**Compact air cylinder with end-position switches**

**Who needs it and why**
- Builders of assembly machines clamp, push, lift and stop parts where space is short.
- They need a double-acting air cylinder that moves a load at one end and reports both ends of its stroke.

**What it must do**
- Stroke: 40 mm, +1/0.
- Working force: 370 N in both directions at 0.5 MPa.
- Load: up to 27 kg, carried on the machine's own guide.
- Speed: up to 500 mm/s.
- Air: 0.1 to 1.0 MPa, filtered; proof pressure 1.6 MPa.
- Signals: one for each end, to 24 V DC inputs drawing up to 50 mA. The fitter can adjust where each one responds and see it respond at the cylinder.

**What it must fit**
- At most 90 mm long when retracted, load end included, and 65 x 65 mm across, switches included and leads excepted.
- Nothing but a lead may stand out behind the rear face, which can lie against a plate.
- Four M5 cap screws on a 40 mm square, from either end.
- The load brings an M8 stud.
- Air fittings are R1/8 or G1/8 and screw in 6.5 mm.
- Mass: at most 550 g without leads.

**Environment and service**
- -10 to 60 °C, indoors.
- Seals can be changed with ordinary hand tools.

**Business**
- 20,000 a year, in the middle price class.
- The maker is a machining shop for pneumatic parts that assembles by hand at benches.
- Tooling must stay simple: no mould with more than one slide.

**Design reasoning**

**What the brief comes down to**

The pull is the harder direction, because the rod takes area from the piston. With the 40 mm bore chosen below, the push reaches 1257 N at 1.0 MPa, and proof pressure puts about 2.0 kN on an end of the cylinder. The length limit leaves 50 mm beyond the stroke, so each millimetre of piston and cover counts.

**Design decisions**

1. **Bore 40, rod 16.** A 32 mm bore with a 12 mm rod pulls (804 - 113) x 0.5 = 346 N, which is short of 370 N. A 50 mm bore leaves only 0.5 mm of wall beside 5.5 mm bolt holes on the 40 mm square. Bore 40 with a 16 mm rod pulls (1257 - 201) x 0.5 = 528 N and pushes 628 N. About half the pull, 265 N, lifts 27 kg.

2. **One rod and a blind rear end.** A rod through both ends would give equal forces, but it would stand about 40 mm out behind the rear face at one end of the stroke. The brief forbids that.

3. **An extruded block with covers held inside it.** Screwed end plates are the usual alternative. The mounting bolts already fill the corners, and midway along a side only 6 mm lies between bore and outside, so an M4 screw would leave 1 mm on each side. Crimped covers can't be opened for new seals. Two turned covers behind DIN 472 snap rings need no screws and come out with pliers. The length adds up to 14.9 (front face to stop) + 40.3 (travel) + 1.5 (spacer) + 10.3 (piston) + 9.3 (rear) = 76.3 mm.

4. **Unequal snap rings.** The front seat is 42 mm with a 44.5 mm ring groove. At the rear that groove, 22.25 mm from the axis, would cut into the port drilling, whose floor lies at 21 mm. The rear seat is therefore 38 mm with a 40 mm groove. At proof pressure the front groove bears 2011 / (π x 43.25 x 1.25) = 12 MPa. Its margin to the face is 3.8 mm, as the standard asks. A 75 mm body would leave only 2.5 mm, 1.3 mm short, and a cover blown out could hurt someone. The full margin in that body would push the seat to the edge of the front port's drilling and the O-ring's groove over the air drilling. The length limit has room, so body and rod are 1.3 mm longer at the front: 76.3 + 6.5 = 82.8 mm retracted. The ring is still to be tested at proof pressure and under the stop's blow.

5. **Air that still reaches the piston at its stops.** Each port narrows to a 3 mm drilling inboard of the cover's O-ring. The covers end in bosses of 26 and 24 mm, which leave a ring-shaped gallery round them. The piston seal travels from 20 to 63.3 mm behind the front face. The drillings lie at 11.8 to 14.8 and 65.4 to 68.4 mm, so the seal never crosses one.

6. **Two short bearings.** A PTFE-lined bush, 6 mm long, guides the rod with 0.03 to 0.10 mm of play. An acetal ring of 39.92 mm guides the piston. With the rod out they stand only 13 mm apart. A play of 0.06 mm in the bush would let the piston swing 0.06 / 6 x 13 = 0.13 mm, but the ring meets the bore after 0.04 mm, and the piston's metal stays 0.26 mm away. This is enough to locate the rod, not to carry side load, so the load needs its guide.

7. **A clamped piston stack.** An M8 countersunk screw pulls piston and spacer against the rod's shoulder. At 20 N m it clamps with about 20 / (0.25 x 0.008) = 10 kN, far above the air's 1.3 kN. A ring magnet, 39 x 28 x 2.5 mm, lies round the piston's hub. The hub is 0.1 mm longer than the magnet, so the brittle magnet carries none of the clamp.

8. **Plain stops.** Air cushions of only 5 mm at each end would bring the retracted length from 82.8 to 92.8 mm. Rubber pads would make the end position depend on pressure. Metal meets metal instead, and I allow 0.1 J, an estimate to be tested. With 0.15 kg of moving parts, that is 0.6 kg at 500 mm/s (0.75 x 0.5² / 2 = 0.09 J) or 27 kg at 85 mm/s.

9. **Switches that slide in the body's grooves.** Eight grooves, on three sides and beside the port rib, let the fitter choose the side. A screw and a nut under the groove's lips clamp each switch. Its magnetoresistive sensor sits 9.4 mm behind the nose. Facing forward and centred on the magnet with the rod in, a 31 mm case would overhang the rear face by 3.35 mm. So the rear switch faces backward and its lead leaves toward the rod.

10. **Leads set in resin.** Brown is plus, blue is zero and black is the PNP output. The 4.6 mm sheath lies 7 mm deep in epoxy. A tug of 90 N puts 90 / (π x 4.6 x 7) = 0.9 MPa on the bond. A rubber bush guards the bend.

**How each piece is made**

- Body: 6063-T6, extruded, sawn, bored, milled, roller-burnished and hard anodised. At 20,000 a year a die for the grooves and port rib beats milling them.
- Rod cover and head cover: 6061-T6, turned and anodised. The rod cover's seats are cut in one chucking, so rod and bore share an axis.
- Piston: 6061-T6, turned and chromated.
- Piston rod: C45, turned, milled, ground and hard chromed.
- Spacer: 6061-T6, stamped from strip and chromated.
- Wear ring: acetal, moulded with a gap.
- Switch case: PBT-GF30, moulded with one slide, which forms its room from the lead's end.
- Groove nut: stainless steel, pressed and sintered, then tapped across.
- Lead bush: moulded nitrile. Lens: die-cut polycarbonate. Board: FR4, assembled in panels.
- Bought: snap rings, O-rings, rod seal, wiper, piston seal, bush, screws, leads, resin and label. The magnet is bought to drawing.

**Assembly and service**

1. Put the O-ring on the head cover, push it in from the rear and fit its snap ring. Both sides are alike, so it can't go in wrongly.
2. Fit seal, wear ring, magnet and O-ring to the piston.
3. Slide spacer and piston onto the rod. Hold the rod by its flats and tighten the screw with thread locker.
4. Grease the bore and slip a thin sleeve over the piston seal from the rod's side. Push the piston in from the front, wear ring first, and draw the sleeve out once the seal is past the air drilling.
5. Press the bush into the rod cover, then add rod seal, wiper and O-ring. Push a second thin sleeve through wiper and rod seal from outside, as far as the bush. Slide the cover over the rod, draw the sleeve out once the flats are through, and fit the front snap ring.
6. Test at 1.6 MPa, then check movement at 0.1 MPa.
7. Finish the switches aside, slide them into the groove ends, set them and tighten their screws. Stick on the label.

For new seals, the front snap ring comes out and the rod follows with its cover and piston. The rear snap ring frees the head cover. Each seal kit brings both thin sleeves, and the benches use the same ones. They are of 0.1 mm polyester film: round the piston that makes 39.4 + 0.2 = 39.6 mm in the 40 mm bore, and round the rod 16 + 0.2 = 16.2 mm in the cover's lands of 16.4 mm.

**Check against the brief**

- Stroke: to be tested. It is 40.3 mm nominal, which leaves 0.3 mm on the short side for the tolerances of body, covers, spacer and piston together.
- Force: met, 528 N in and 628 N out before seal friction, against 370 N.
- Load of 27 kg and speed of 500 mm/s: each to be tested alone; **missed together**. That load at that speed carries 27 x 0.5² / 2 = 3.4 J, against 0.1 J at the stops. The host must throttle it to 85 mm/s or add a shock absorber. This stays open: the buyer must be asked whether the machine can do either.
- Air range and proof pressure: to be tested. The thinnest wall between bore and switch groove is 3.2 mm, which gives 1.6 x 20 / 3.2 = 10 MPa.
- Signals: to be tested, also with the full 50 mA at 24 V. The sensors stand 4.75 mm (rod out) and 3.85 mm (rod in) from the magnet's middle, and should close within 6.2 mm. As set they close 10 to 11 mm before the stop; slid outward, they close nearer to it. A lamp shows through each case.
- Size: met, 82.8 mm long retracted against 90 mm, and 58.6 x 57 mm across against 65 x 65 mm. The head cover ends 3.5 mm inside the rear face.
- Mass: met on an estimate of 476 g, against 550 g.
- Mounting, M8 stud and fittings: met. The 5.5 mm holes on the 40 mm square have 9 x 7 mm counterbores at both ends for the M5 heads of 8.5 x 5 mm, and the rod has 13 mm of M8 thread. The ports have 7.2 mm of full thread for 6.5 mm.
- Temperature: to be tested.
- Seal change by hand tools: to be tested. Pliers, a hex key and a spanner open everything, but refitting also needs two thin sleeves, one round the piston seal to pass the air drilling and one inside the rod seal and wiper to pass the rod's flats. Hand tools alone would miss the need, so each seal kit brings both, at a small extra cost.
- Tooling: met, one slide at most.
- Price: not costed. Pieces, tooling and bench time at 20,000 a year must be added up to show the middle price class.

Weak spots: the front ring under the stop's blow, with under 1 mm of metal between that ring's groove and the nearest switch grooves, the rod's low tolerance of side load, and the rear switch's lead, which must be tied clear of the moving load. The rod is also free to spin.

design.py (build123d, millimetres) builds the pieces and their assembly, and ends with product, the parts list, where each made piece names the folder of its shop programs. Its other words: bodies: what moves as one, the first standing still; joins: how the copies of a body hold; joints: a tree, each at 0 in the pose drawn; flexible: thin and springy; stops: copies that meet at the end of a range; cables: drawn only; order: each copy with the way it comes from, and how far; show: about six seconds of the product at work; stands: false if it is held, hung or bolted down; mounted: what a wall, door or bench holds; yearly: how many are made in a year; spec: the ratings, loads, sizes and flows of such a product; drives: what moves each axis; tools: tool points with their payload.

FILE: design.py
"""Compact double-acting air cylinder, bore 40, stroke 40, single rod, with two position switches."""
import math

from build123d import *


# Body. X runs along the bore from the rod end's mounting face.
BORE = 40
STROKE = 40
TRAVEL = STROKE + 0.3  # between the stops: the stroke is held to +1/0
LENGTH = 76.3
SQUARE = 52
BEVEL = 3.3
RIB_W = 15
RIB_TOP = 31  # over the axis
FACET_ANGLE = 24  # the facets beside the rib
FACET_R = 29.3
FACET_END = 16.6
PROFILE_R = 0.3  # every corner of the extrusion
AXIS_Z = SQUARE / 2

# Switch grooves
GROOVE_AT = 11.6
GROOVE_W = 6.4
GROOVE_DEPTH = 4.5
GROOVE_MOUTH = 5.1
GROOVE_LIP = 0.5  # land of the lips; their undersides slope at 45 degrees

# Mounting holes for M5 cap screws, ISO 4762
HOLE_PITCH = 40
HOLE_D = 5.5
COUNTERBORE_D = 9
COUNTERBORE_DEPTH = 7
COUNTERBORE_SINK = 9.4

PORT_D = 9.73
PORT_PITCH = 0.907
PORT_TAP = 8.6  # to the tip of a bottoming tap with 1.5 pitches of lead: 7.2 of full thread, for a fitting that goes in 6.5
PORT_DRILL = 8.6
PORT_DEPTH = 10  # leaves 1 of wall over the bore
PORT_SINK = 10.7
PORT_X = (13.3, LENGTH - 8)
ORIFICE_D = 3
ORIFICE_X = (PORT_X[0], PORT_X[1] - 1.4)  # inboard of each cover's O-ring

# Snap rings, DIN 472: groove diameter and width, thickness, lug, back, gap
FRONT_RING = (44.5, 1.85, 1.75, 5.9, 4.1, 7.1)  # 42 x 1.75
REAR_RING = (40, 1.6, 1.5, 5.5, 3.7, 6.9)  # 38 x 1.5: its groove clears the rear port
RING_HOLE = 2.5
RING_TURN = 165

# Cover seats. Each ring's groove bears over 10 kN; proof pressure puts 2 kN on it.
EDGE = 0.3  # chamfer of turned edges
FRONT_SEAT_D = 42
FRONT_MARGIN = 3.8  # from the face to the ring's groove, to DIN 472
FRONT_FLANGE = 2  # the seat ends short of the front port
FRONT_SEAT = FRONT_MARGIN + FRONT_RING[1] + FRONT_FLANGE
LEAD_IN = (0.35, 1)  # radial and axial, for the piston seal and the rod cover's O-ring
REAR_SEAT_D = 38
REAR_MARGIN = 3  # to DIN 472
REAR_FLANGE = 3.6
REAR_SEAT = REAR_MARGIN + REAR_RING[1] + REAR_FLANGE
SEAT_LEAD = (0.4, 0.7)  # radial and axial, for the head cover's O-ring, at the mouth and behind the groove
SHOULDER_D = 36.6  # between the bore and the rear seat
SHOULDER_T = 0.8
BORE_END = LENGTH - REAR_SEAT - SHOULDER_T

# Covers
COVER_PLAY = 0.08
FLANGE_D = FRONT_SEAT_D - 0.2  # its inner chamfer clears the radius in the seat's corner
SPIGOT_D = BORE - COVER_PLAY  # centres the rod cover in the bore itself
SPIGOT_L = 4
HEAD_COVER_D = REAR_SEAT_D - COVER_PLAY
BOSS_D = 28
BOSS_R = 0.4  # at its root
BOSS_SUNK = 2.8  # below the mounting face
STOP_D = 26  # round it the air reaches the piston at the end of its travel
HEAD_STOP_D = 24  # likewise; the snap ring's lugs pass it
HEAD_STOP_R = 0.7  # at its root; it ends short of the boss's broken edge
CORD = 1.5  # O-rings of the rod cover and the piston
CORD_GROOVE_W = 2
CORD_GROOVE_DEPTH = 1.15  # from the face that is sealed
CORD_LAND = 0.8
COVER_ORING_D = 37.5
HEAD_ORING_D = 36
HEAD_CORD = 1  # its small groove leaves a stout land for the snap ring to bear on
HEAD_GROOVE_W = 1.5
HEAD_GROOVE_DEPTH = 0.75  # from the seat
COVER_GROOVE_D = BORE - 2 * CORD_GROOVE_DEPTH
HEAD_GROOVE_D = REAR_SEAT_D - 2 * HEAD_GROOVE_DEPTH

# Gland, from the outside in: wiper, land, rod seal, land, bush
WIPER_MOUTH_D = 20
WIPER_LIP = 0.6
WIPER_GROOVE_W = 1.2
SEAL_BACK = 0.8  # the land that backs the rod seal
SEAL_GROOVE_D = 22  # the wiper's too
SEAL_GROOVE_W = 2.6
ROD_CLEAR_D = 16.4  # both lands: a gap of 0.2 behind the seal's heel
BUSH_STOP = 0.6
BUSH_D = 18  # wrapped bush, ISO 3547
BUSH_WALL = 1  # 0.98 to 1.005
BUSH_TIGHT = 0.05
BUSH_L = 6
BUSH_SEAT_D = BUSH_D + 0.02  # mid H7 once anodised; the bush in it leaves the rod 0.03 to 0.1 of play
BUSH_SEAT = BUSH_L + 0.3  # the piston never strikes the bush
SEAL_Z = WIPER_LIP + WIPER_GROOVE_W + SEAL_BACK

# Rod, with an M8 inside thread at each end: one for the load, one for the piston's screw
ROD_SIZE = 16
ROD_D = ROD_SIZE - 0.07  # as ground; the chrome brings it to f8
ROD_OUT = 6.5
ROD_FLATS = 14
ROD_FLATS_L = 7.5
ROD_NOSE = (0.6, 1.2)  # radial and axial lead-in at both ends
ROD_THREAD = 8
ROD_PITCH = 1.25
ROD_THREAD_L = 13
ROD_TAP = ROD_THREAD_L + 2  # to the tap's tip
ROD_DRILL = 6.8
ROD_DRILL_L = 17
ROD_SINK = 9.2
ROD_CENTRE = 60  # the countersink at the pilot's end seats the tailstock
ROD_TURN = 8
PISTON_BORE = 12  # H7
PILOT_D = PISTON_BORE - 0.03
PILOT_L = 6.5

# Piston stack, all of it
SPACER_D = 39
SPACER_BORE = PISTON_BORE + 0.1
SPACER_T = 1.5
MAGNET_D = 39
MAGNET_BORE = 28
MAGNET_T = 2.5
HUB_D = MAGNET_BORE - 0.2
HUB_L = MAGNET_T + 0.1  # the hub, not the magnet, takes the screw's clamp
PISTON_D = 39.4
PISTON_WALL = 1  # between magnet and seal
PISTON_LAND = 0.8  # on both sides of the wear ring
PISTON_GROOVE_D = 31
PISTON_GROOVE_W = 3
PISTON_SEAL = (5.2, 2.5, 1.5)  # free section: radial, axial, waist
WEAR_GROOVE_D = 37
WEAR_GROOVE_W = 2.1
WEAR_D = BORE - 0.08  # it meets the bore before the rod can cock in its bush
WEAR_W = 2
WEAR_GAP = 1.5
PISTON_SCREW = (17.92, 16, 5)  # head, length and key of an M8 countersunk screw, ISO 10642
PISTON_SCREW_SUNK = 0.2
PISTON_SINK = PISTON_SCREW[0] + 2 * PISTON_SCREW_SUNK
PISTON_GROOVE_Z = HUB_L + PISTON_WALL
WEAR_GROOVE_Z = PISTON_GROOVE_Z + PISTON_GROOVE_W + PISTON_LAND
PISTON_L = WEAR_GROOVE_Z + WEAR_GROOVE_W + PISTON_LAND
PISTON_ORING_SEAT = PISTON_BORE + 2 * CORD_GROOVE_DEPTH
PISTON_ORING_Z = 2.1

# Rod cover, from the face of its boss
ROD_COVER_BOSS = FRONT_SEAT - FRONT_FLANGE - BOSS_SUNK
ROD_COVER_FLANGE = FRONT_SEAT - BOSS_SUNK
ROD_COVER_SPIGOT = ROD_COVER_FLANGE + SPIGOT_L
ROD_COVER_GROOVE = ROD_COVER_SPIGOT - CORD_LAND - CORD_GROOVE_W / 2
ROD_COVER_L = SEAL_Z + SEAL_GROOVE_W + BUSH_STOP + BUSH_SEAT

# Places along the bore, with the rod in
FRONT_STOP = BOSS_SUNK + ROD_COVER_L
SHOULDER_X = FRONT_STOP + TRAVEL
PISTON_X = SHOULDER_X + SPACER_T
REAR_STOP = PISTON_X + PISTON_L
ROD_L = ROD_OUT + SHOULDER_X

# Head cover, from its stop face. Both sides are alike, so it fits either way round.
HEAD_COVER_BOSS = LENGTH - REAR_SEAT - REAR_STOP
HEAD_COVER_FLANGE = HEAD_COVER_BOSS + REAR_FLANGE
HEAD_COVER_L = HEAD_COVER_FLANGE + HEAD_COVER_BOSS
HEAD_COVER_GROOVE = HEAD_COVER_L / 2

# Switch. X runs from its nose to its lead, Z outward from the body's side.
SWITCH_X = (13.1, 63.6)  # noses of the lower and the upper switch
CASE_L = 31
CASE_NOSE = (0.8, 1.6)  # it leans back so far, above this height
NOSE_STEP = (7.5, 0.3, 0.8)  # round the screw the flanks stand back: length, depth, height of the foot
CASE_W = 7
CASE_H = 6.2
CASE_R = 0.5
CASE_EDGE = 0.3
DRAFT = 1
WINDOW_X = 19.3
FRAME_L = 7.6
FRAME_H = 6.6
LENS = (5.4, 4.6, 0.8)
LENS_R = 0.5
LENS_PLAY = 0.15  # a side, filled with glue
WINDOW = (4, 3.2)
BOND = 0.1  # glue line
SCREW_X = 4.2
SCREW_D = 2
SCREW_PITCH = 0.4
SCREW_L = 8
SCREW_HEAD = (4, 1.6)
SCREW_HOLE = 2.4
SCREW_POCKET = (4.6, 2.1)
SCREW_TURN = 40
KEEL_X = 6.1  # the keel runs in the groove, from the nut to the lead's end
KEEL_W = GROOVE_MOUTH - 0.3
KEEL_DEPTH = GROOVE_DEPTH - 0.4
KEEL_R = 0.8  # its corners lead it into the groove
WALL = 0.8
ROOM_X = KEEL_X + WALL  # the room is open at the lead's end
ROOM_DRAFT = 0.55
ROOM_R = 0.2
BOARD = (16.4, 8, 0.8)
BOARD_CORNER = (0.7, 2)  # cut off beside the screw's pocket
BOARD_Y = 1.3  # its bare side
BOARD_Z = -2.95
BOARD_GUIDE = (0.5, 6)  # height of the step and the rib that keep it upright, and the rib's length
BOARD_PARTS = {  # middle on the board, and the room in the resin: along, across, high
    "U1": (2.5, 2.55, (4.7, 4.9, 1.8)),  # the sensor, as near the screw as the nut lets it
    "C1": (5.9, 3.4, (0.8, 1.6, 0.7)),
    "R1": (2.2, 6.5, (2.6, 1.1, 0.7)),
    "R2": (10.05, 5.8, (1.1, 2.6, 0.7)),
    "R3": (4.5, 6.45, (0.8, 1.6, 0.7)),
    "Q1": (7.2, 6, (2.8, 2.4, 1.3)),
    "D1": (12.3, 4.3, (2.1, 1.1, 1.3)),
    "D2": (WINDOW_X - ROOM_X, 6.8, (2.6, 1.9, 1.3)),  # the lamp, under the window
    "D3": (8.2, 3.3, (1.1, 2.1, 1.3))}
LEAD_D = 4.6
LEAD_Z = 2.9
LEAD_POTTED = 7  # the sheath lies so deep in the resin: a pull of 92 N is 0.9 MPa on it
LOWER_LEAD = [(100, 3, 46)]  # legs of bend radius, angle and straight run
UPPER_LEAD = [(14, 42, 10), (18, 90, 0), (45, 48, 7)]
CORE_D = 0.8
CORE_PITCH = 1.2
CORE_PADS = [(15, LEAD_Z - BOARD_Z + k * CORE_PITCH) for k in (1, 0, -1)]  # on the board: black, brown, blue
LEAD_BUSH = (6.4, 6.2, 3)  # width, height, length
LEAD_BUSH_R = 2.2
TONGUE = (2.6, 1.2, 4)  # of the bush, under the sheath: width, height, length in the case
BARB = (0.5, 1.2)  # height and length
GROOVE_NUT = (5.2, GROOVE_W - 0.3, 3)  # length, width, height
GROOVE_NUT_BACK = KEEL_X - 0.1 - SCREW_X  # from its thread to the end that the keel keeps from turning
GROOVE_NUT_LEAD = 0.9  # chamfer of its upright corners
GROOVE_NUT_SUNK = 0.4
GROOVE_NUT_SINK = 2.4

# Label, blank
LABEL_X = 26.7
LABEL_L = 22
LABEL_T = 0.1
LABEL_TOP = 2.8  # on the top face
LABEL_SIDE = 6.2  # on the side

# Ratings
PUSH_AREA = math.pi * BORE ** 2 / 4
PULL_AREA = PUSH_AREA - math.pi * ROD_SIZE ** 2 / 4
RATED_MPA, MOST_MPA, PROOF_MPA = 0.5, 1.0, 1.6

ON_FLOOR = (Align.CENTER, Align.CENTER, Align.MIN)


def facet_height(y):
    a = math.radians(FACET_ANGLE)
    return (FACET_R - y * math.sin(a)) / math.cos(a)


def body_section():
    """The outside of the extrusion."""
    half, mouth, wide = SQUARE / 2, GROOVE_MOUTH / 2, GROOVE_W / 2
    under_lip = GROOVE_LIP + wide - mouth
    groove = [(mouth, 1), (mouth, -GROOVE_LIP), (wide, -under_lip), (wide, -GROOVE_DEPTH)]
    outline = [(RIB_W / 2, RIB_TOP), (RIB_W / 2, facet_height(RIB_W / 2)), (FACET_END, facet_height(FACET_END)),
               (FACET_END + half - facet_height(FACET_END), half), (half - BEVEL, half), (half, half - BEVEL),
               (half, BEVEL - half), (half - BEVEL, -half)]
    places = [Rot(0, 0, side) * Pos(at, half) for side in (90, 180, 270) for at in (-GROOVE_AT, GROOVE_AT)]
    places += [Rot(0, 0, lean) * Pos(0, FACET_R) for lean in (-FACET_ANGLE, FACET_ANGLE)]
    with BuildSketch() as section:
        Polygon(*outline[::-1], *[(-u, v) for u, v in outline], align=None)
        with Locations(*places):
            Polygon(*groove[::-1], *[(-u, v) for u, v in groove], align=None, mode=Mode.SUBTRACT)
        fillet(section.vertices(), PROFILE_R)
    return section.sketch


def front_outline():
    """From the front face, as (depth, radius): snap ring groove, the flange's seat, lead-in, the bore and its end."""
    seat, groove, behind = FRONT_SEAT_D / 2, FRONT_RING[0] / 2, FRONT_MARGIN + FRONT_RING[1]
    return [(0, seat + EDGE), (EDGE, seat), (FRONT_MARGIN, seat), (FRONT_MARGIN, groove), (behind, groove), (behind, seat), (FRONT_SEAT, seat),
            (FRONT_SEAT, BORE / 2 + LEAD_IN[0]), (FRONT_SEAT + LEAD_IN[1], BORE / 2), (BORE_END, BORE / 2), (BORE_END, SHOULDER_D / 2)]


def rear_outline():
    """From the rear face, as (depth, radius): lead-in, snap ring groove, second lead-in, seat, shoulder."""
    seat, groove, behind = REAR_SEAT_D / 2, REAR_RING[0] / 2, REAR_MARGIN + REAR_RING[1]
    return [(0, seat + SEAT_LEAD[0]), (SEAT_LEAD[1], seat), (REAR_MARGIN, seat), (REAR_MARGIN, groove), (behind, groove),
            (behind, seat + SEAT_LEAD[0]), (behind + SEAT_LEAD[1], seat), (REAR_SEAT, seat), (REAR_SEAT, SHOULDER_D / 2)]


def make_body():
    rear = [(LENGTH - x, r) for x, r in rear_outline()]
    with BuildPart() as body:
        extrude(Plane.YZ * body_section(), amount=LENGTH)
        with BuildSketch():
            Polygon((0, 0), (LENGTH, 0), *rear, *front_outline()[::-1], align=None)
        revolve(axis=Axis.X, mode=Mode.SUBTRACT)
        with Locations(Plane.ZY, Plane.YZ.offset(LENGTH)):
            with GridLocations(HOLE_PITCH, HOLE_PITCH, 2, 2):
                CounterBoreHole(HOLE_D / 2, COUNTERBORE_D / 2, COUNTERBORE_DEPTH, LENGTH)
                CounterSinkHole(COUNTERBORE_D / 2, COUNTERBORE_SINK / 2, 1, 90)
        with Locations(*[(x, 0, RIB_TOP) for x in PORT_X]):
            CounterSinkHole(PORT_D / 2, PORT_SINK / 2, PORT_TAP, 90)
            Hole(PORT_DRILL / 2, PORT_DEPTH)
        with Locations(*[(x, 0, RIB_TOP) for x in ORIFICE_X]):
            Hole(ORIFICE_D / 2, RIB_TOP)
    return body.part


def chamfered(radius, z0, z1):
    """A cylinder's side as (radius, z), with both edges broken."""
    return [(radius - EDGE, z0), (radius, z0 + EDGE), (radius, z1 - EDGE), (radius - EDGE, z1)]


def ring_groove(d0, d1, z0, width):
    """Takes a groove between two diameters out of the half section that is being sketched."""
    with Locations((d0 / 2, z0)):
        Rectangle((d1 - d0) / 2, width, align=Align.MIN, mode=Mode.SUBTRACT)


def make_rod_cover():
    boss, stop, seat, spigot, mouth, land = BOSS_D / 2, STOP_D / 2, BUSH_SEAT_D / 2, SPIGOT_D / 2, WIPER_MOUTH_D / 2, ROD_CLEAR_D / 2
    with BuildPart() as cover:
        with BuildSketch(Plane.XZ):
            Polygon((mouth + EDGE / 2, 0), (boss - EDGE, 0), (boss, EDGE), (boss, ROD_COVER_BOSS),
                    *chamfered(FLANGE_D / 2, ROD_COVER_BOSS, ROD_COVER_FLANGE),
                    (spigot, ROD_COVER_FLANGE), *chamfered(spigot, ROD_COVER_FLANGE, ROD_COVER_SPIGOT)[2:],
                    (stop, ROD_COVER_SPIGOT), (stop, ROD_COVER_L - EDGE), (stop - EDGE, ROD_COVER_L),
                    (seat + EDGE, ROD_COVER_L), (seat, ROD_COVER_L - 2 * EDGE), (seat, ROD_COVER_L - BUSH_SEAT),
                    (land, ROD_COVER_L - BUSH_SEAT), (land, WIPER_LIP), (mouth, WIPER_LIP), (mouth, EDGE / 2), align=None)
            fillet(vertices().sort_by_distance((boss, ROD_COVER_BOSS, 0))[0], BOSS_R)
            ring_groove(ROD_SIZE, SEAL_GROOVE_D, WIPER_LIP, WIPER_GROOVE_W)
            ring_groove(ROD_SIZE, SEAL_GROOVE_D, SEAL_Z, SEAL_GROOVE_W)
            ring_groove(COVER_GROOVE_D, BORE, ROD_COVER_GROOVE - CORD_GROOVE_W / 2, CORD_GROOVE_W)
        revolve(axis=Axis.Z)
    return cover.part


def make_head_cover():
    stop = chamfered(HEAD_STOP_D / 2, 0, HEAD_COVER_L)
    with BuildPart() as cover:
        with BuildSketch(Plane.XZ):
            Polygon((0, 0), *stop[:2], (HEAD_STOP_D / 2, HEAD_COVER_BOSS), *chamfered(HEAD_COVER_D / 2, HEAD_COVER_BOSS, HEAD_COVER_FLANGE),
                    (HEAD_STOP_D / 2, HEAD_COVER_FLANGE), *stop[2:], (0, HEAD_COVER_L), align=None)
            fillet(vertices().sort_by_distance((HEAD_STOP_D / 2, HEAD_COVER_L / 2, 0))[:2], HEAD_STOP_R)
            ring_groove(HEAD_GROOVE_D, REAR_SEAT_D, HEAD_COVER_GROOVE - HEAD_GROOVE_W / 2, HEAD_GROOVE_W)
        revolve(axis=Axis.Z)
    return cover.part


def make_piston_rod():
    rod, pilot, drill, end = ROD_D / 2, PILOT_D / 2, ROD_DRILL / 2, ROD_L + PILOT_L
    point = ROD_DRILL_L + drill / math.tan(math.radians(70))
    with BuildPart() as piston_rod:
        with BuildSketch(Plane.XZ):
            Polygon((drill, 0), (rod - ROD_NOSE[0], 0), (rod, ROD_NOSE[1]), (rod, ROD_L - EDGE), (rod - EDGE, ROD_L),
                    (pilot, ROD_L), (pilot, end - ROD_NOSE[1]), (pilot - ROD_NOSE[0], end), (drill, end),
                    (drill, end - ROD_DRILL_L), (0, end - point), (0, point), (drill, ROD_DRILL_L), align=None)
        revolve(axis=Axis.Z)
        for face, angle in ((Plane.YX, 90), (Plane.XY.offset(end), ROD_CENTRE)):
            with Locations(face):
                CounterSinkHole(ROD_THREAD / 2, ROD_SINK / 2, ROD_TAP, angle)
        with PolarLocations(ROD_FLATS / 2, 2):
            Box(ROD_SIZE, ROD_SIZE, ROD_FLATS_L, align=(Align.MIN, Align.CENTER, Align.MIN), mode=Mode.SUBTRACT)
    return piston_rod.part


def make_spacer():
    with BuildPart() as spacer:
        Cylinder(SPACER_D / 2, SPACER_T, align=ON_FLOOR)
        Hole(SPACER_BORE / 2)
    return spacer.part


def make_piston():
    hub, bore, sink = HUB_D / 2, PISTON_BORE / 2, PISTON_SINK / 2
    with BuildPart() as piston:
        with BuildSketch(Plane.XZ):
            Polygon((bore + EDGE, 0), (hub - EDGE, 0), (hub, EDGE), (hub, HUB_L), *chamfered(PISTON_D / 2, HUB_L, PISTON_L),
                    (sink, PISTON_L), (bore, PISTON_L - sink + bore), (bore, EDGE), align=None)
            ring_groove(PILOT_D, PISTON_ORING_SEAT, PISTON_ORING_Z - CORD_GROOVE_W / 2, CORD_GROOVE_W)
            ring_groove(PISTON_GROOVE_D, BORE, PISTON_GROOVE_Z, PISTON_GROOVE_W)
            ring_groove(WEAR_GROOVE_D, BORE, WEAR_GROOVE_Z, WEAR_GROOVE_W)
        revolve(axis=Axis.Z)
    return piston.part


def make_wear_ring():
    with BuildPart() as ring:
        with BuildSketch():
            Circle(WEAR_D / 2)
            Circle(WEAR_GROOVE_D / 2, mode=Mode.SUBTRACT)
            Rectangle(BORE, WEAR_GAP, align=(Align.MIN, Align.CENTER), mode=Mode.SUBTRACT)
        extrude(amount=WEAR_W)
    return ring.part


def make_magnet():
    with BuildPart() as magnet:
        Cylinder(MAGNET_D / 2, MAGNET_T, align=ON_FLOOR)
        Hole(MAGNET_BORE / 2)
    return magnet.part


def make_piston_seal():  # drawn free: it presses on the bore and on its groove
    high, wide, waist = PISTON_SEAL
    with BuildPart() as seal:
        with BuildSketch(Plane.XZ):
            with Locations(((BORE + PISTON_GROOVE_D) / 4, 0)):
                SlotOverall(high, wide)
                with GridLocations(0, wide, 1, 2):
                    Circle((wide - waist) / 2, mode=Mode.SUBTRACT)
        revolve(axis=Axis.Z)
    return seal.part


def make_rod_seal():
    """A U-cup, open toward the pressure, with its heel on the land. Its lips are drawn free."""
    rod, groove = ROD_SIZE / 2, SEAL_GROOVE_D / 2
    middle, top, lip, press, slack = (rod + groove) / 2, SEAL_GROOVE_W - 0.2, 1.2, 0.25, 0.1
    with BuildPart() as seal:
        with BuildSketch(Plane.XZ):
            Polygon((rod + slack, 0), (groove - slack, 0), (groove - slack, top - lip), (groove + press, top - 0.3), (groove - 0.5, top),
                    (middle, top - lip), (rod + 0.5, top), (rod - press, top - 0.3), (rod + slack, top - lip), align=None)
        revolve(axis=Axis.Z)
    return seal.part


def make_rod_wiper():
    """It snaps in behind the cover's lip and bears no pressure. Its lip points outward and is drawn free."""
    rod, mouth, groove = ROD_SIZE / 2, WIPER_MOUTH_D / 2, SEAL_GROOVE_D / 2
    back, press, slack = WIPER_LIP + WIPER_GROOVE_W, 0.2, 0.1
    with BuildPart() as wiper:
        with BuildSketch(Plane.XZ):
            Polygon((rod - press, slack), (rod + 0.5, slack), (rod + 1, WIPER_LIP), (rod + 1.2, slack), (mouth - slack, slack),
                    (mouth - slack, WIPER_LIP), (groove, WIPER_LIP), (groove, back - slack), (rod + 0.7, back - slack), (rod - press, 0.4), align=None)
        revolve(axis=Axis.Z)
    return wiper.part


def make_rod_bush():  # drawn free: it takes its size from its seat. It is rolled to this length; its butt joint is left out
    with BuildPart() as bush:
        Cylinder((BUSH_D + BUSH_TIGHT) / 2, BUSH_L, align=ON_FLOOR)
        Hole((BUSH_D + BUSH_TIGHT) / 2 - BUSH_WALL)
        chamfer(bush.edges().filter_by(GeomType.CIRCLE), 0.25)
    return bush.part


def o_ring(bore, cord=CORD):
    with BuildPart() as ring:
        Torus((bore + cord) / 2, cord / 2)
    return ring.part


def make_cover_o_ring():
    return o_ring(COVER_ORING_D)


def make_head_o_ring():
    return o_ring(HEAD_ORING_D, HEAD_CORD)


def make_piston_o_ring():
    return o_ring(PISTON_BORE)


def make_piston_screw():  # tightened to 20 N m with thread locker, it clamps with 10 kN
    across, length, key = PISTON_SCREW
    head, shank, tip = across / 2, ROD_THREAD / 2, ROD_THREAD / 10
    with BuildPart() as screw:
        with BuildSketch(Plane.XZ):
            Polygon((0, 0), (0, -length), (shank - tip, -length), (shank, tip - length), (shank, shank - head), (head, 0), align=None)
        revolve(axis=Axis.Z)
        with BuildSketch():
            RegularPolygon(key / 2, 6, major_radius=False)
        extrude(amount=-0.6 * key, mode=Mode.SUBTRACT)
    return screw.part


def circlip(groove_d, _, thick, lug, back, gap):
    outer = groove_d / 2
    reach, across = outer - lug + RING_HOLE, gap / 2 + RING_HOLE
    turn = math.asin(across / reach)
    with BuildPart() as ring:
        with BuildSketch() as flat:
            Circle(outer + back)
            with Locations((0, -0.2 * back)):
                Circle(outer - 0.8 * back, mode=Mode.SUBTRACT)  # off centre: the ring thins toward its lugs
            with Locations(Rot(0, 0, math.degrees(turn))):
                with Locations((-gap / 4, -outer)):
                    Rectangle(2 * RING_HOLE + gap / 2, 2 * lug)
            mirror(about=Plane.YZ)
            Circle(outer, mode=Mode.INTERSECT)
            Rectangle(gap, 2 * outer, align=(Align.CENTER, Align.MAX), mode=Mode.SUBTRACT)
            fillet(flat.vertices(), 0.2 * back)
            with Locations(*[(side * across, -reach * math.cos(turn)) for side in (-1, 1)]):
                Circle(RING_HOLE / 2, mode=Mode.SUBTRACT)  # for the pliers
        extrude(amount=thick)
    return ring.part


def make_snap_ring():
    return circlip(*FRONT_RING)


def make_head_snap_ring():
    return circlip(*REAR_RING)


def case_block(width):
    """The case above the groove: a drafted block with a leaning nose and a raised frame round the window."""
    frame, step, lean = FRAME_L / 2, FRAME_H - CASE_H, math.tan(math.radians(DRAFT))
    with BuildPart() as block:
        with BuildSketch(Plane.XZ):
            Polygon((0, 0), (CASE_L, 0), (CASE_L - CASE_H * lean, CASE_H), (WINDOW_X + frame + step, CASE_H), (WINDOW_X + frame, FRAME_H),
                    (WINDOW_X - frame, FRAME_H), (WINDOW_X - frame - step, CASE_H), (CASE_NOSE[0], CASE_H), (CASE_NOSE[1] * lean, CASE_NOSE[1]), align=None)
            fillet(vertices().filter_by_position(Axis.Y, CASE_NOSE[1], FRAME_H), CASE_R - 0.1)
        extrude(amount=width, both=True)
        with BuildSketch(Plane.YZ):
            Trapezoid(width, FRAME_H + 1, 90 - DRAFT, align=(Align.CENTER, Align.MIN))
        extrude(amount=CASE_L, mode=Mode.INTERSECT)
        flanks = block.faces().sort_by(Axis.Y)
        fillet([e for f in (flanks[0], flanks[-1]) for e in f.edges() if e.center().Z > 0.1], CASE_EDGE)
    return block.part


def case_outside():
    """The switch case before it is hollowed: the block with its narrower nose, and the keel under it."""
    length, back, foot = NOSE_STEP
    with BuildPart() as outside:
        add(case_block(CASE_W))
        with BuildSketch(Plane.XZ):
            Polygon((-1, foot), (length - back, foot), (length, FRAME_H), (-1, FRAME_H), align=None)
        extrude(amount=CASE_W, both=True, mode=Mode.SUBTRACT)
        add(case_block(CASE_W - 2 * back))
        with BuildSketch():
            with Locations((KEEL_X, 0)):
                Rectangle(CASE_L - KEEL_X, KEEL_W, align=(Align.MIN, Align.CENTER))
            fillet(vertices().group_by(Axis.X)[0], KEEL_R)
        extrude(amount=-KEEL_DEPTH, taper=DRAFT / 2)
    return outside.part


def room_wall(x):
    """The case's walls thicken from its open end toward the nose."""
    return WALL + (CASE_L - x) * math.tan(math.radians(ROOM_DRAFT))


def room_section(x):
    """Wide for the sheath, narrow in the keel, with a slot for the board's lower edge."""
    wall, lean = room_wall(x), math.tan(math.radians(DRAFT))
    wide, narrow = CASE_W / 2 - CASE_H * lean - wall, KEEL_W / 2 - KEEL_DEPTH * lean / 2 - wall
    floor, slot = wall - KEEL_DEPTH, BOARD_Y - BOARD[2] - BOND - room_wall(ROOM_X) + wall
    with BuildSketch(Plane.YZ.offset(x)) as section:
        Polygon((slot, floor), (narrow, floor), (narrow, wall), (wide, wall), (wide, CASE_H - wall), (-wide, CASE_H - wall), (-wide, wall),
                (-narrow, wall), (-narrow, floor + BOARD_GUIDE[0]), (slot, floor + BOARD_GUIDE[0]), align=None)
        fillet(vertices(), ROOM_R)
    return section.sketch


def case_room(end):
    """The inside of the switch case as far as end. A rib under its roof guides the board's upper edge."""
    high, length = BOARD_GUIDE
    roof, face = CASE_H - room_wall(ROOM_X), BOARD_Y - BOARD[2] - BOND
    with BuildPart() as room:
        loft([room_section(ROOM_X), room_section(end)], ruled=True)
        with BuildSketch(Plane.XZ):
            Polygon((ROOM_X, roof - BOARD_CORNER[1] - 2 * BOND), (ROOM_X + BOARD_CORNER[0], roof), (ROOM_X + BOARD_CORNER[0], CASE_H), (ROOM_X, CASE_H), align=None)
        extrude(amount=CASE_W, both=True, mode=Mode.SUBTRACT)
        with BuildSketch(Plane.YZ.offset(ROOM_X)):
            with Locations((face, roof - high)):
                Rectangle(2 * high, 2 * high, align=(Align.MAX, Align.MIN))
        extrude(amount=length, taper=DRAFT, mode=Mode.SUBTRACT)
    return room.part


def make_switch_case():
    with BuildPart() as case:
        add(case_outside())
        add(case_room(CASE_L + 1), mode=Mode.SUBTRACT)
        with BuildSketch(Plane.XY.offset(FRAME_H)):
            with Locations((WINDOW_X, 0)):
                RectangleRounded(LENS[0] + 2 * LENS_PLAY, LENS[1] + 2 * LENS_PLAY, LENS_R)
        extrude(amount=-LENS[2], mode=Mode.SUBTRACT)
        add(window(), mode=Mode.SUBTRACT)
        with BuildSketch(Plane.XY.offset(CASE_H - SCREW_POCKET[1])):
            with Locations((SCREW_X, 0)):
                Circle(SCREW_POCKET[0] / 2)
        extrude(amount=SCREW_POCKET[1], mode=Mode.SUBTRACT)
        with Locations((SCREW_X, 0)):
            Hole(SCREW_HOLE / 2)
    return case.part


def window():
    """The opening from the room up to the lens."""
    with BuildPart() as opening:
        with BuildSketch(Plane.XY.offset(FRAME_H - LENS[2])):
            with Locations((WINDOW_X, 0)):
                RectangleRounded(*WINDOW, LENS_R)
        extrude(amount=-2 * WALL)
    return opening.part


def board_outline():
    length, high, _ = BOARD
    return [(0, 0), (length, 0), (length, high), (BOARD_CORNER[0], high), (0, high - BOARD_CORNER[1])]


def make_switch_board():
    with BuildPart() as board:
        with BuildSketch():
            Polygon(*board_outline(), align=None)
        extrude(amount=BOARD[2])
    return board.part


def make_switch_lens():
    with BuildPart() as lens:
        with BuildSketch():
            RectangleRounded(LENS[0], LENS[1], LENS_R)
        extrude(amount=LENS[2])
    return lens.part


def make_lead_bush():
    """A bend guard round the sheath. Its tongue reaches into the keel, where the resin sets round the barb."""
    wide, high, length = LEAD_BUSH
    top = -LEAD_D / 2 - 2 * BOND
    under, tip = top - TONGUE[1], -TONGUE[2]
    with BuildPart() as bush:
        with BuildSketch():
            RectangleRounded(wide, high, LEAD_BUSH_R)
            Rectangle(TONGUE[0], -under, align=(Align.CENTER, Align.MAX))
            Circle(LEAD_D / 2, mode=Mode.SUBTRACT)
        extrude(amount=length)
        with BuildSketch(Plane.YZ):
            Polygon((top, 0), (under, 0), (under, tip + BARB[1]), (under - BARB[0], tip + BARB[1]), (under, tip), (top, tip), align=None)
        extrude(amount=TONGUE[0] / 2, both=True)
    return bush.part


def core_ways():
    """Black, brown and blue: on its pad, and where it enters the sheath."""
    lying = BOARD_Y - BOARD[2] - CORE_D / 2
    return [[(along, lying, BOARD_Z + up) for along in (ROOM_X + x - CORE_D, CASE_L - LEAD_POTTED)] for x, up in CORE_PADS]


def make_potting():  # clear resin: it fills the case up to the lens and to the open end, round board, cores, sheath and tongue
    along = (Align.CENTER, Align.CENTER, Align.MIN)
    with BuildPart() as resin:
        add(case_room(CASE_L - 2 * BOND))
        add(window())
        with Locations(BOARD_PLACE):
            add(make_switch_board(), mode=Mode.SUBTRACT)
        for x, y, size in BOARD_PARTS.values():
            with Locations(BOARD_PLACE * Pos(x, y, BOARD[2])):
                Box(*size, align=along, mode=Mode.SUBTRACT)
        with Locations(LEAD_BUSH_PLACE):
            add(make_lead_bush(), mode=Mode.SUBTRACT)
        with Locations(LEAD_BUSH_PLACE * Pos(0, 0, -LEAD_POTTED)):
            Cylinder(LEAD_D / 2, LEAD_POTTED, align=along, mode=Mode.SUBTRACT)
        for pad, sheath in core_ways():
            with Locations(Plane(pad, z_dir=(1, 0, 0))):
                Cylinder((CORE_D + BOND) / 2, sheath[0] - pad[0], align=along, mode=Mode.SUBTRACT)
    return resin.part


def groove_nut_section():
    """Its shoulders bear on the undersides of the groove's lips."""
    wide, top, mouth = GROOVE_NUT[1] / 2, -GROOVE_NUT_SUNK, GROOVE_MOUTH / 2
    side = [(wide, top - GROOVE_NUT[2]), (wide, mouth - wide - GROOVE_LIP), (mouth - GROOVE_LIP - top, top)]
    with BuildSketch() as section:
        Polygon(*side, *[(-u, v) for u, v in side[::-1]], align=None)
        fillet(section.vertices().group_by(Axis.Y)[0], CASE_R)
    return section.sketch


def groove_nut_blank():
    length, wide, _ = GROOVE_NUT
    with BuildPart() as blank:
        extrude(Plane.YZ.offset(GROOVE_NUT_BACK - length) * groove_nut_section(), amount=length)
        with BuildSketch():
            with Locations((GROOVE_NUT_BACK, 0)):
                Rectangle(length, wide, align=(Align.MAX, Align.CENTER))
            chamfer(vertices(), GROOVE_NUT_LEAD)
        extrude(amount=-GROOVE_DEPTH, mode=Mode.INTERSECT)
    return blank.part


def make_groove_nut():
    with BuildPart() as nut:
        add(groove_nut_blank())
        with Locations((0, 0, -GROOVE_NUT_SUNK)):
            CounterSinkHole(SCREW_D / 2, GROOVE_NUT_SINK / 2, GROOVE_DEPTH, 90)
    return nut.part


def make_switch_screw():  # with a locking patch; 0.1 N m clamps the switch with 250 N
    across, high = SCREW_HEAD
    with BuildPart() as screw:
        with BuildSketch(Plane.XZ):
            with BuildLine():
                Polyline((0.3 * across, high), (0, high), (0, -SCREW_L), (SCREW_D / 2 - 0.25, -SCREW_L), (SCREW_D / 2, 0.25 - SCREW_L),
                         (SCREW_D / 2, 0), (across / 2, 0), (across / 2, 0.4 * high))
                RadiusArc((across / 2, 0.4 * high), (0.3 * across, high), -0.7 * high)
            make_face()
        revolve(axis=Axis.Z)
        with BuildSketch(Plane.XY.offset(high)):  # cross recess
            Rectangle(2.2, 0.5)
            Rectangle(0.5, 2.2)
        extrude(amount=-1.1, mode=Mode.SUBTRACT)
    return screw.part


def make_label():
    """A film laid over the upper corner, in the body's coordinates."""
    half = SQUARE / 2
    with BuildPart() as label:
        with BuildSketch(Plane.YZ) as film:
            for grow, mode in ((LABEL_T, Mode.ADD), (0, Mode.SUBTRACT)):
                out, bevel = half + grow, half - BEVEL + grow * math.tan(math.radians(22.5))
                with BuildSketch(mode=mode) as corner:
                    Polygon((0, 0), (0, out), (-bevel, out), (-out, bevel), (-out, 0), align=None)
                    fillet(corner.vertices().sort_by_distance((-half, half, 0))[:2], PROFILE_R + grow)
            with Locations((BEVEL + LABEL_TOP - half, half - BEVEL - LABEL_SIDE)):
                Rectangle(half, half, align=(Align.MAX, Align.MIN), mode=Mode.INTERSECT)
        extrude(amount=LABEL_L)
    return label.part


def on_axis(x, turn=0):
    """The place of a round piece whose own Z runs along the bore."""
    return Location((x, 0, AXIS_Z), (0, 90, turn))


SWITCHES = [Location((SWITCH_X[0], -SQUARE / 2, AXIS_Z - GROOVE_AT), (90, 0, 0)),
            Location((SWITCH_X[1], -SQUARE / 2, AXIS_Z + GROOVE_AT), (90, 0, 180))]
BOARD_PLACE = Location((ROOM_X, BOARD_Y, BOARD_Z), (90, 0, 0))
LEAD_BUSH_PLACE = Location((CASE_L, 0, LEAD_Z), (0, 90, 90))


def waypoints(n, places):
    """Points of a cable of one switch; it runs along the X of each place."""
    return [[f"switch {n}", list(at.position), list((at * Pos(1, 0, 0)).position - at.position)] for at in places]


def cores(n):
    return [{"d": CORE_D, "finish": f"{colour} plastic", "through": waypoints(n, [SWITCHES[n - 1] * Pos(*point) for point in way])}
            for colour, way in zip(("black", "brown", "blue"), core_ways())]


def lead(n, legs):
    """The sheathed lead, along level legs."""
    here = SWITCHES[n - 1] * Pos(CASE_L + LEAD_BUSH[2], 0, LEAD_Z)
    places = [here * Pos(-LEAD_BUSH[2] - LEAD_POTTED, 0, 0), here * Pos(-LEAD_BUSH[2], 0, 0), here]
    for radius, angle, straight in legs:
        count = math.ceil(angle / 25)
        for _ in range(count):
            here = here * Pos(0, 0, radius) * Rot(0, -angle / count, 0) * Pos(0, 0, -radius)
            places.append(here)
        if straight:
            here = here * Pos(straight, 0, 0)
            places.append(here)
    return {"d": LEAD_D, "finish": "#707070 rubber", "through": waypoints(n, places)}


def switch_setting(n, nearest, furthest):
    """With its screw slackened, a switch slides anywhere along its groove, and out at either end."""
    return {"name": f"setting {n}", "type": "slide", "on": "frame", "moves": f"switch {n}", "at": list(SWITCHES[n - 1].position), "axis": [1, 0, 0],
            "range": [nearest - SWITCH_X[n - 1], furthest - SWITCH_X[n - 1]], "comes_out": True, "holds_by": [f"Groove nut-{n}", "Body-1"]}


def switch_steps(n):
    """The switch is finished aside, with its nut started on its screw, and slides nose first into the end of its groove."""
    tail = [1 if n == 1 else -1, 0, 0]
    return [{"group": f"switch unit {n}", "steps": [
                {"put": [f"Switch case-{n}"]},
                {"put": [f"Switch lens-{n}"], "from": [0, -1, 0], "travel": 5},
                {"put": [f"Switch board-{n}"], "from": tail, "travel": 28},  # it comes with its lead, whose cores a hot bar has soldered on
                {"put": [f"Lead bush-{n}"], "from": tail, "travel": 8},  # slid along the sheath
                {"put": [f"Potting-{n}"], "in_place": "poured"},  # the case stands on its nose; the keel's end stays open for the needle and the air
                {"put": [f"Groove nut-{n}"], "from": [0, 1, 0], "travel": 8},
                {"put": [f"Switch screw-{n}"], "from": [0, -1, 0], "travel": 14}]},
            {"put": [f"@switch unit {n}"], "from": tail, "travel": 68}]

if __name__ == "__main__":
    case, board, lens = make_switch_case(), make_switch_board(), make_switch_lens()
    lead_bush, potting, groove_nut, screw = make_lead_bush(), make_potting(), make_groove_nut(), make_switch_screw()
    ring_play = (FRONT_RING[1] - FRONT_RING[2]) / 2
    assembly = Compound(children=[
        Location((0, 0, AXIS_Z)) * make_body(),  # Body-1
        on_axis(BOSS_SUNK) * make_rod_cover(),  # Rod cover-1
        on_axis(BOSS_SUNK) * make_rod_wiper(),  # Rod wiper-1
        on_axis(BOSS_SUNK + SEAL_Z) * make_rod_seal(),  # Rod seal-1
        on_axis(FRONT_STOP - BUSH_SEAT) * make_rod_bush(),  # Rod bush-1
        on_axis(BOSS_SUNK + ROD_COVER_GROOVE) * make_cover_o_ring(),  # Cover O-ring-1
        on_axis(FRONT_MARGIN + ring_play, RING_TURN) * make_snap_ring(),  # Snap ring-1
        on_axis(REAR_STOP) * make_head_cover(),  # Head cover-1
        on_axis(REAR_STOP + HEAD_COVER_GROOVE) * make_head_o_ring(),  # Head O-ring-1
        on_axis(LENGTH - REAR_MARGIN - REAR_RING[1] + ring_play, RING_TURN) * make_head_snap_ring(),  # Head snap ring-1
        on_axis(-ROD_OUT, ROD_TURN) * make_piston_rod(),  # Piston rod-1
        on_axis(SHOULDER_X) * make_spacer(),  # Spacer-1
        on_axis(PISTON_X) * make_piston(),  # Piston-1
        on_axis(PISTON_X + HUB_L - MAGNET_T) * make_magnet(),  # Magnet-1
        on_axis(PISTON_X + PISTON_ORING_Z) * make_piston_o_ring(),  # Piston O-ring-1
        on_axis(PISTON_X + PISTON_GROOVE_Z + PISTON_GROOVE_W / 2) * make_piston_seal(),  # Piston seal-1
        on_axis(PISTON_X + WEAR_GROOVE_Z + (WEAR_GROOVE_W - WEAR_W) / 2, 180) * make_wear_ring(),  # Wear ring-1
        on_axis(REAR_STOP - PISTON_SCREW_SUNK) * make_piston_screw(),  # Piston screw-1
        *[at * case for at in SWITCHES],  # Switch case
        *[at * BOARD_PLACE * board for at in SWITCHES],  # Switch board
        *[at * Pos(WINDOW_X, 0, FRAME_H - LENS[2]) * lens for at in SWITCHES],  # Switch lens
        *[at * LEAD_BUSH_PLACE * lead_bush for at in SWITCHES],  # Lead bush
        *[at * potting for at in SWITCHES],  # Potting
        *[at * Pos(SCREW_X, 0, 0) * groove_nut for at in SWITCHES],  # Groove nut
        *[at * Location((SCREW_X, 0, CASE_H - SCREW_POCKET[1]), (0, 0, SCREW_TURN)) * screw for at in SWITCHES],  # Switch screw
        Location((LABEL_X, 0, AXIS_Z)) * make_label(),  # Label-1
    ])

product = {
    "name": "Compact air cylinder, bore 40, stroke 40, with two position switches",
    "yearly": 20000,
    "pieces": {
        "Body": {"folder": "body", "material": "aluminium 6063-T6", "finish": "#d6d7d8 anodised aluminium"},
        "Rod cover": {"folder": "rod_cover", "material": "aluminium 6061-T6", "finish": "#d6d7d8 anodised aluminium"},
        "Head cover": {"folder": "head_cover", "material": "aluminium 6061-T6", "finish": "#d6d7d8 anodised aluminium"},
        "Piston rod": {"folder": "piston_rod", "material": "steel C45", "finish": "#8e9092 hard chrome steel"},
        "Spacer": {"folder": "spacer", "material": "aluminium 6061-T6", "finish": "aluminium"},
        "Piston": {"folder": "piston", "material": "aluminium 6061-T6", "finish": "aluminium"},
        "Wear ring": {"folder": "wear_ring", "material": "acetal (POM)", "finish": "white plastic", "flexible": True},
        "Switch case": {"folder": "switch_case", "material": "PBT-GF30", "finish": "#c2c2c2 plastic"},
        "Switch board": {"folder": "switch_board", "material": "FR4", "finish": "green"},
        "Switch lens": {"folder": "switch_lens", "material": "PC", "finish": "#505050 plastic"},  # tinted: the lamp shines through it
        "Lead bush": {"folder": "lead_bush", "material": "rubber NBR", "finish": "#c2c2c2 rubber"},
        "Groove nut": {"folder": "groove_nut", "material": "sintered stainless steel", "finish": "#55575a stainless steel"},
        "Potting": {"bought": "clear two-part epoxy potting resin, 0.5 ml", "material": "epoxy resin", "finish": "clear", "grams": 0.6},
        "Label": {"bought": "self-adhesive polyester label 22 x 14, blank", "material": "PET", "finish": "white plastic", "grams": 0.04},
        "Snap ring": {"bought": "bore circlip DIN 472 42 x 1.75, groove 44.5 x 1.85", "material": "spring steel", "finish": "blackened spring steel", "grams": 5.4, "flexible": True},
        "Head snap ring": {"bought": "bore circlip DIN 472 38 x 1.5, groove 40 x 1.6", "material": "spring steel", "finish": "blackened spring steel", "grams": 3.9, "flexible": True},
        "Rod seal": {"bought": "pneumatic rod seal 16 x 22 x 2.4, NBR U-cup, 16 bar", "material": "rubber NBR", "finish": "black rubber", "grams": 0.4},
        "Rod wiper": {"bought": "snap-in rod wiper 16 x 22 x 1.6, NBR", "material": "rubber NBR", "finish": "black rubber", "grams": 0.3},
        "Piston seal": {"bought": "pneumatic piston seal 40 x 31 x 2.5, double-acting, NBR, 16 bar", "material": "rubber NBR", "finish": "black rubber", "grams": 1.4},
        "Cover O-ring": {"bought": "ORING 37.5x1.5", "material": "rubber NBR", "finish": "black rubber"},
        "Head O-ring": {"bought": "ORING 36x1", "material": "rubber NBR", "finish": "black rubber"},
        "Piston O-ring": {"bought": "ORING 12x1.5", "material": "rubber NBR", "finish": "black rubber"},
        "Rod bush": {"bought": "wrapped composite bush 16 x 18 x 6", "material": "mild steel strip with sintered bronze and PTFE lining", "finish": "tin-plated steel", "grams": 2.4},
        # The magnet is no stock size: it is moulded and magnetised to this drawing
        "Magnet": {"bought": "plastic-bonded ring magnet 39 x 28 x 2.5, 0.65 T, magnetised along", "material": "bonded NdFeB", "finish": "#3a3a3c plastic", "grams": 8.5},
        "Piston screw": {"bought": "ISO10642 M8x16"},
        "Switch screw": {"bought": "ISO7045 M2x8", "finish": "stainless steel"},
    },
    "bodies": {"frame": ["Body-1"],
               "rod": ["Piston rod-1", "Spacer-1", "Piston-1", "Magnet-1", "Piston O-ring-1", "Piston seal-1", "Wear ring-1", "Piston screw-1"],
               **{f"switch {n}": [f"{piece}-{n}" for piece in ("Switch case", "Switch board", "Switch lens", "Lead bush", "Potting",
                                                               "Groove nut", "Switch screw")] for n in (1, 2)}},
    # Each lead's cores are soldered to their pads and its sheath is set in the resin; cables take no join
    "joins": [["Rod bush-1", "Rod cover-1", "press"], ["Label-1", "Body-1", "glue"],
              *[[f"{piece}-{n}", f"{on}-{n}", "glue"] for n in (1, 2) for piece, on in (
                  ("Switch lens", "Switch case"), ("Potting", "Switch case"), ("Switch board", "Potting"), ("Lead bush", "Potting"))]],
    # The rod's turn is free and not driven: the load needs a guide of its own.
    "joints": [{"name": "stroke", "type": "turn-slide", "on": "frame", "moves": "rod", "at": [FRONT_STOP, 0, AXIS_Z], "axis": [-1, 0, 0],
                "range": {"slide": [0, TRAVEL]}},
               switch_setting(1, 0, LENGTH - CASE_L), switch_setting(2, CASE_L, LENGTH)],
    # This type has no cushions, and its stops take 0.1 J. Top speed and payload are separate limits: 500 mm/s holds for loads to 0.6 kg,
    # and the host's throttles keep 27 kg to 85 mm/s. A load that is both heavy and fast ends on a shock absorber of the host.
    "stops": [{"joint": "stroke.slide", "at": 0, "between": ["Piston-1", "Head cover-1"]},
              {"joint": "stroke.slide", "at": TRAVEL, "between": ["Spacer-1", "Rod cover-1"]}],
    "drives": [{"joint": "stroke.slide", "by": ["Body-1", "Piston-1"], "rated": round(PULL_AREA * RATED_MPA), "peak": round(PULL_AREA * MOST_MPA), "speed": 500, "brake": False}],
    "tools": [{"on": "Piston rod-1", "at": [-ROD_OUT, 0, AXIS_Z], "payload_kg": 27}],  # half the rated pull, along the bore on the host's guide; the rod bears no such side load
    # Air: 0.1 to 1.0 MPa from the host's five-port valve; the rear port drives the rod out, the front port in. The host's stop circuit dumps it.
    # 24 V DC from the host, under 80 mA a switch: brown is plus, blue is 0 V, black the PNP output (50 mA) to the host's input.
    # Each sensor closes at 2.5 mT at most, within 6.2 mm of the magnet's middle. With the steel rod in the ring, it sees 4.1 mT (switch 1)
    # or 5.0 mT (switch 2) at its end of the stroke. Slid outward, a switch closes that much nearer the stop.
    # Switch 1 (lower lead) reports the rod out, switch 2 (upper lead) the rod in. There is no motor, brake or fan.
    "cables": [lead(1, LOWER_LEAD), lead(2, UPPER_LEAD), *cores(1), *cores(2)],
    # Seals and sliding faces take H1 grease. A thin sleeve leads the piston seal past groove and port, and the rod seal over the flats.
    "order": [
        {"put": ["Body-1"]},
        {"group": "head", "steps": [{"put": ["Head cover-1"]}, {"put": ["Head O-ring-1"], "from": [-1, 0, 0], "travel": 8}]},
        {"put": ["@head"], "from": [1, 0, 0], "travel": 15},
        {"put": ["Head snap ring-1"], "from": [1, 0, 0], "travel": 10},
        {"group": "piston", "steps": [
            {"put": ["Piston-1"]},
            {"put": ["Piston seal-1"], "from": [-1, 0, 0], "travel": 12},
            {"put": ["Wear ring-1"], "from": [1, 0, 0], "travel": 8},
            {"put": ["Magnet-1", "Piston O-ring-1"], "from": [-1, 0, 0], "travel": 8}]},
        {"group": "rod", "steps": [
            {"put": ["Piston rod-1"]},
            {"put": ["Spacer-1"], "from": [1, 0, 0], "travel": 20},
            {"put": ["@piston"], "from": [1, 0, 0], "travel": 20},
            {"put": ["Piston screw-1"], "from": [1, 0, 0], "travel": 20}]},
        {"put": ["@rod"], "from": [-1, 0, 0], "travel": 75},
        {"group": "gland", "steps": [
            {"put": ["Rod cover-1"]},
            {"put": ["Rod bush-1"], "from": [1, 0, 0], "travel": 10},
            {"put": ["Rod seal-1"], "from": [-1, 0, 0], "travel": 10},  # folded to pass the land
            {"put": ["Rod wiper-1"], "from": [-1, 0, 0], "travel": 6},
            {"put": ["Cover O-ring-1"], "from": [1, 0, 0], "travel": 10}]},
        {"put": ["@gland"], "from": [-1, 0, 0], "travel": 25},
        {"put": ["Snap ring-1"], "from": [-1, 0, 0], "travel": 16},
        *switch_steps(1), *switch_steps(2),
        {"put": ["Label-1"], "from": [0, -1, 1], "travel": 12}],
    "show": [{"move": {"stroke.slide": TRAVEL}, "seconds": 1}, {"light": True, "seconds": 0.6}, {"move": {"stroke.slide": 0}, "seconds": 1},
             {"move": {"stroke.slide": TRAVEL}, "seconds": 0.6}, {"move": {"stroke.turn": 90}, "seconds": 1}, {"move": {"stroke.turn": 0}, "seconds": 1},
             {"move": {"stroke.slide": 0}, "seconds": 0.8}],
    "stands": False,
    "mounted": ["Body-1"],
    "spec": {"grams": 476,
             "volts": 24,  # the switches only
             "mates": [["Body-1", "G1/8"], ["Body-1", f"holes {HOLE_PITCH}"], ["Piston rod-1", f"M{ROD_THREAD}"]],  # the ports take R1/8 fittings as well
             "work": [{"drive": "stroke.slide", "by": "fluid", "out": "stroke.slide", "travel": STROKE, "newtons": 370, "rated": round(PULL_AREA * RATED_MPA)}],
             "loads": [{"in": "Body-1", "bar": 10 * PROOF_MPA}, {"on": "Piston rod-1", "newtons": round(PUSH_AREA * MOST_MPA), "way": [1, 0, 0], "at": [-ROD_OUT, 0, AXIS_Z]}],
             "flows": [{"of": "air", "bar": 10 * MOST_MPA, "in": [port, 0, AXIS_Z + RIB_TOP - 1], "out": [chamber, 0, AXIS_Z + BORE / 2 - 4],
                        "open": {"stroke.slide": STROKE / 2}, "bore": 2.5}
                       for port, chamber in zip(PORT_X, (FRONT_STOP + 5, REAR_STOP - 5))]},
}
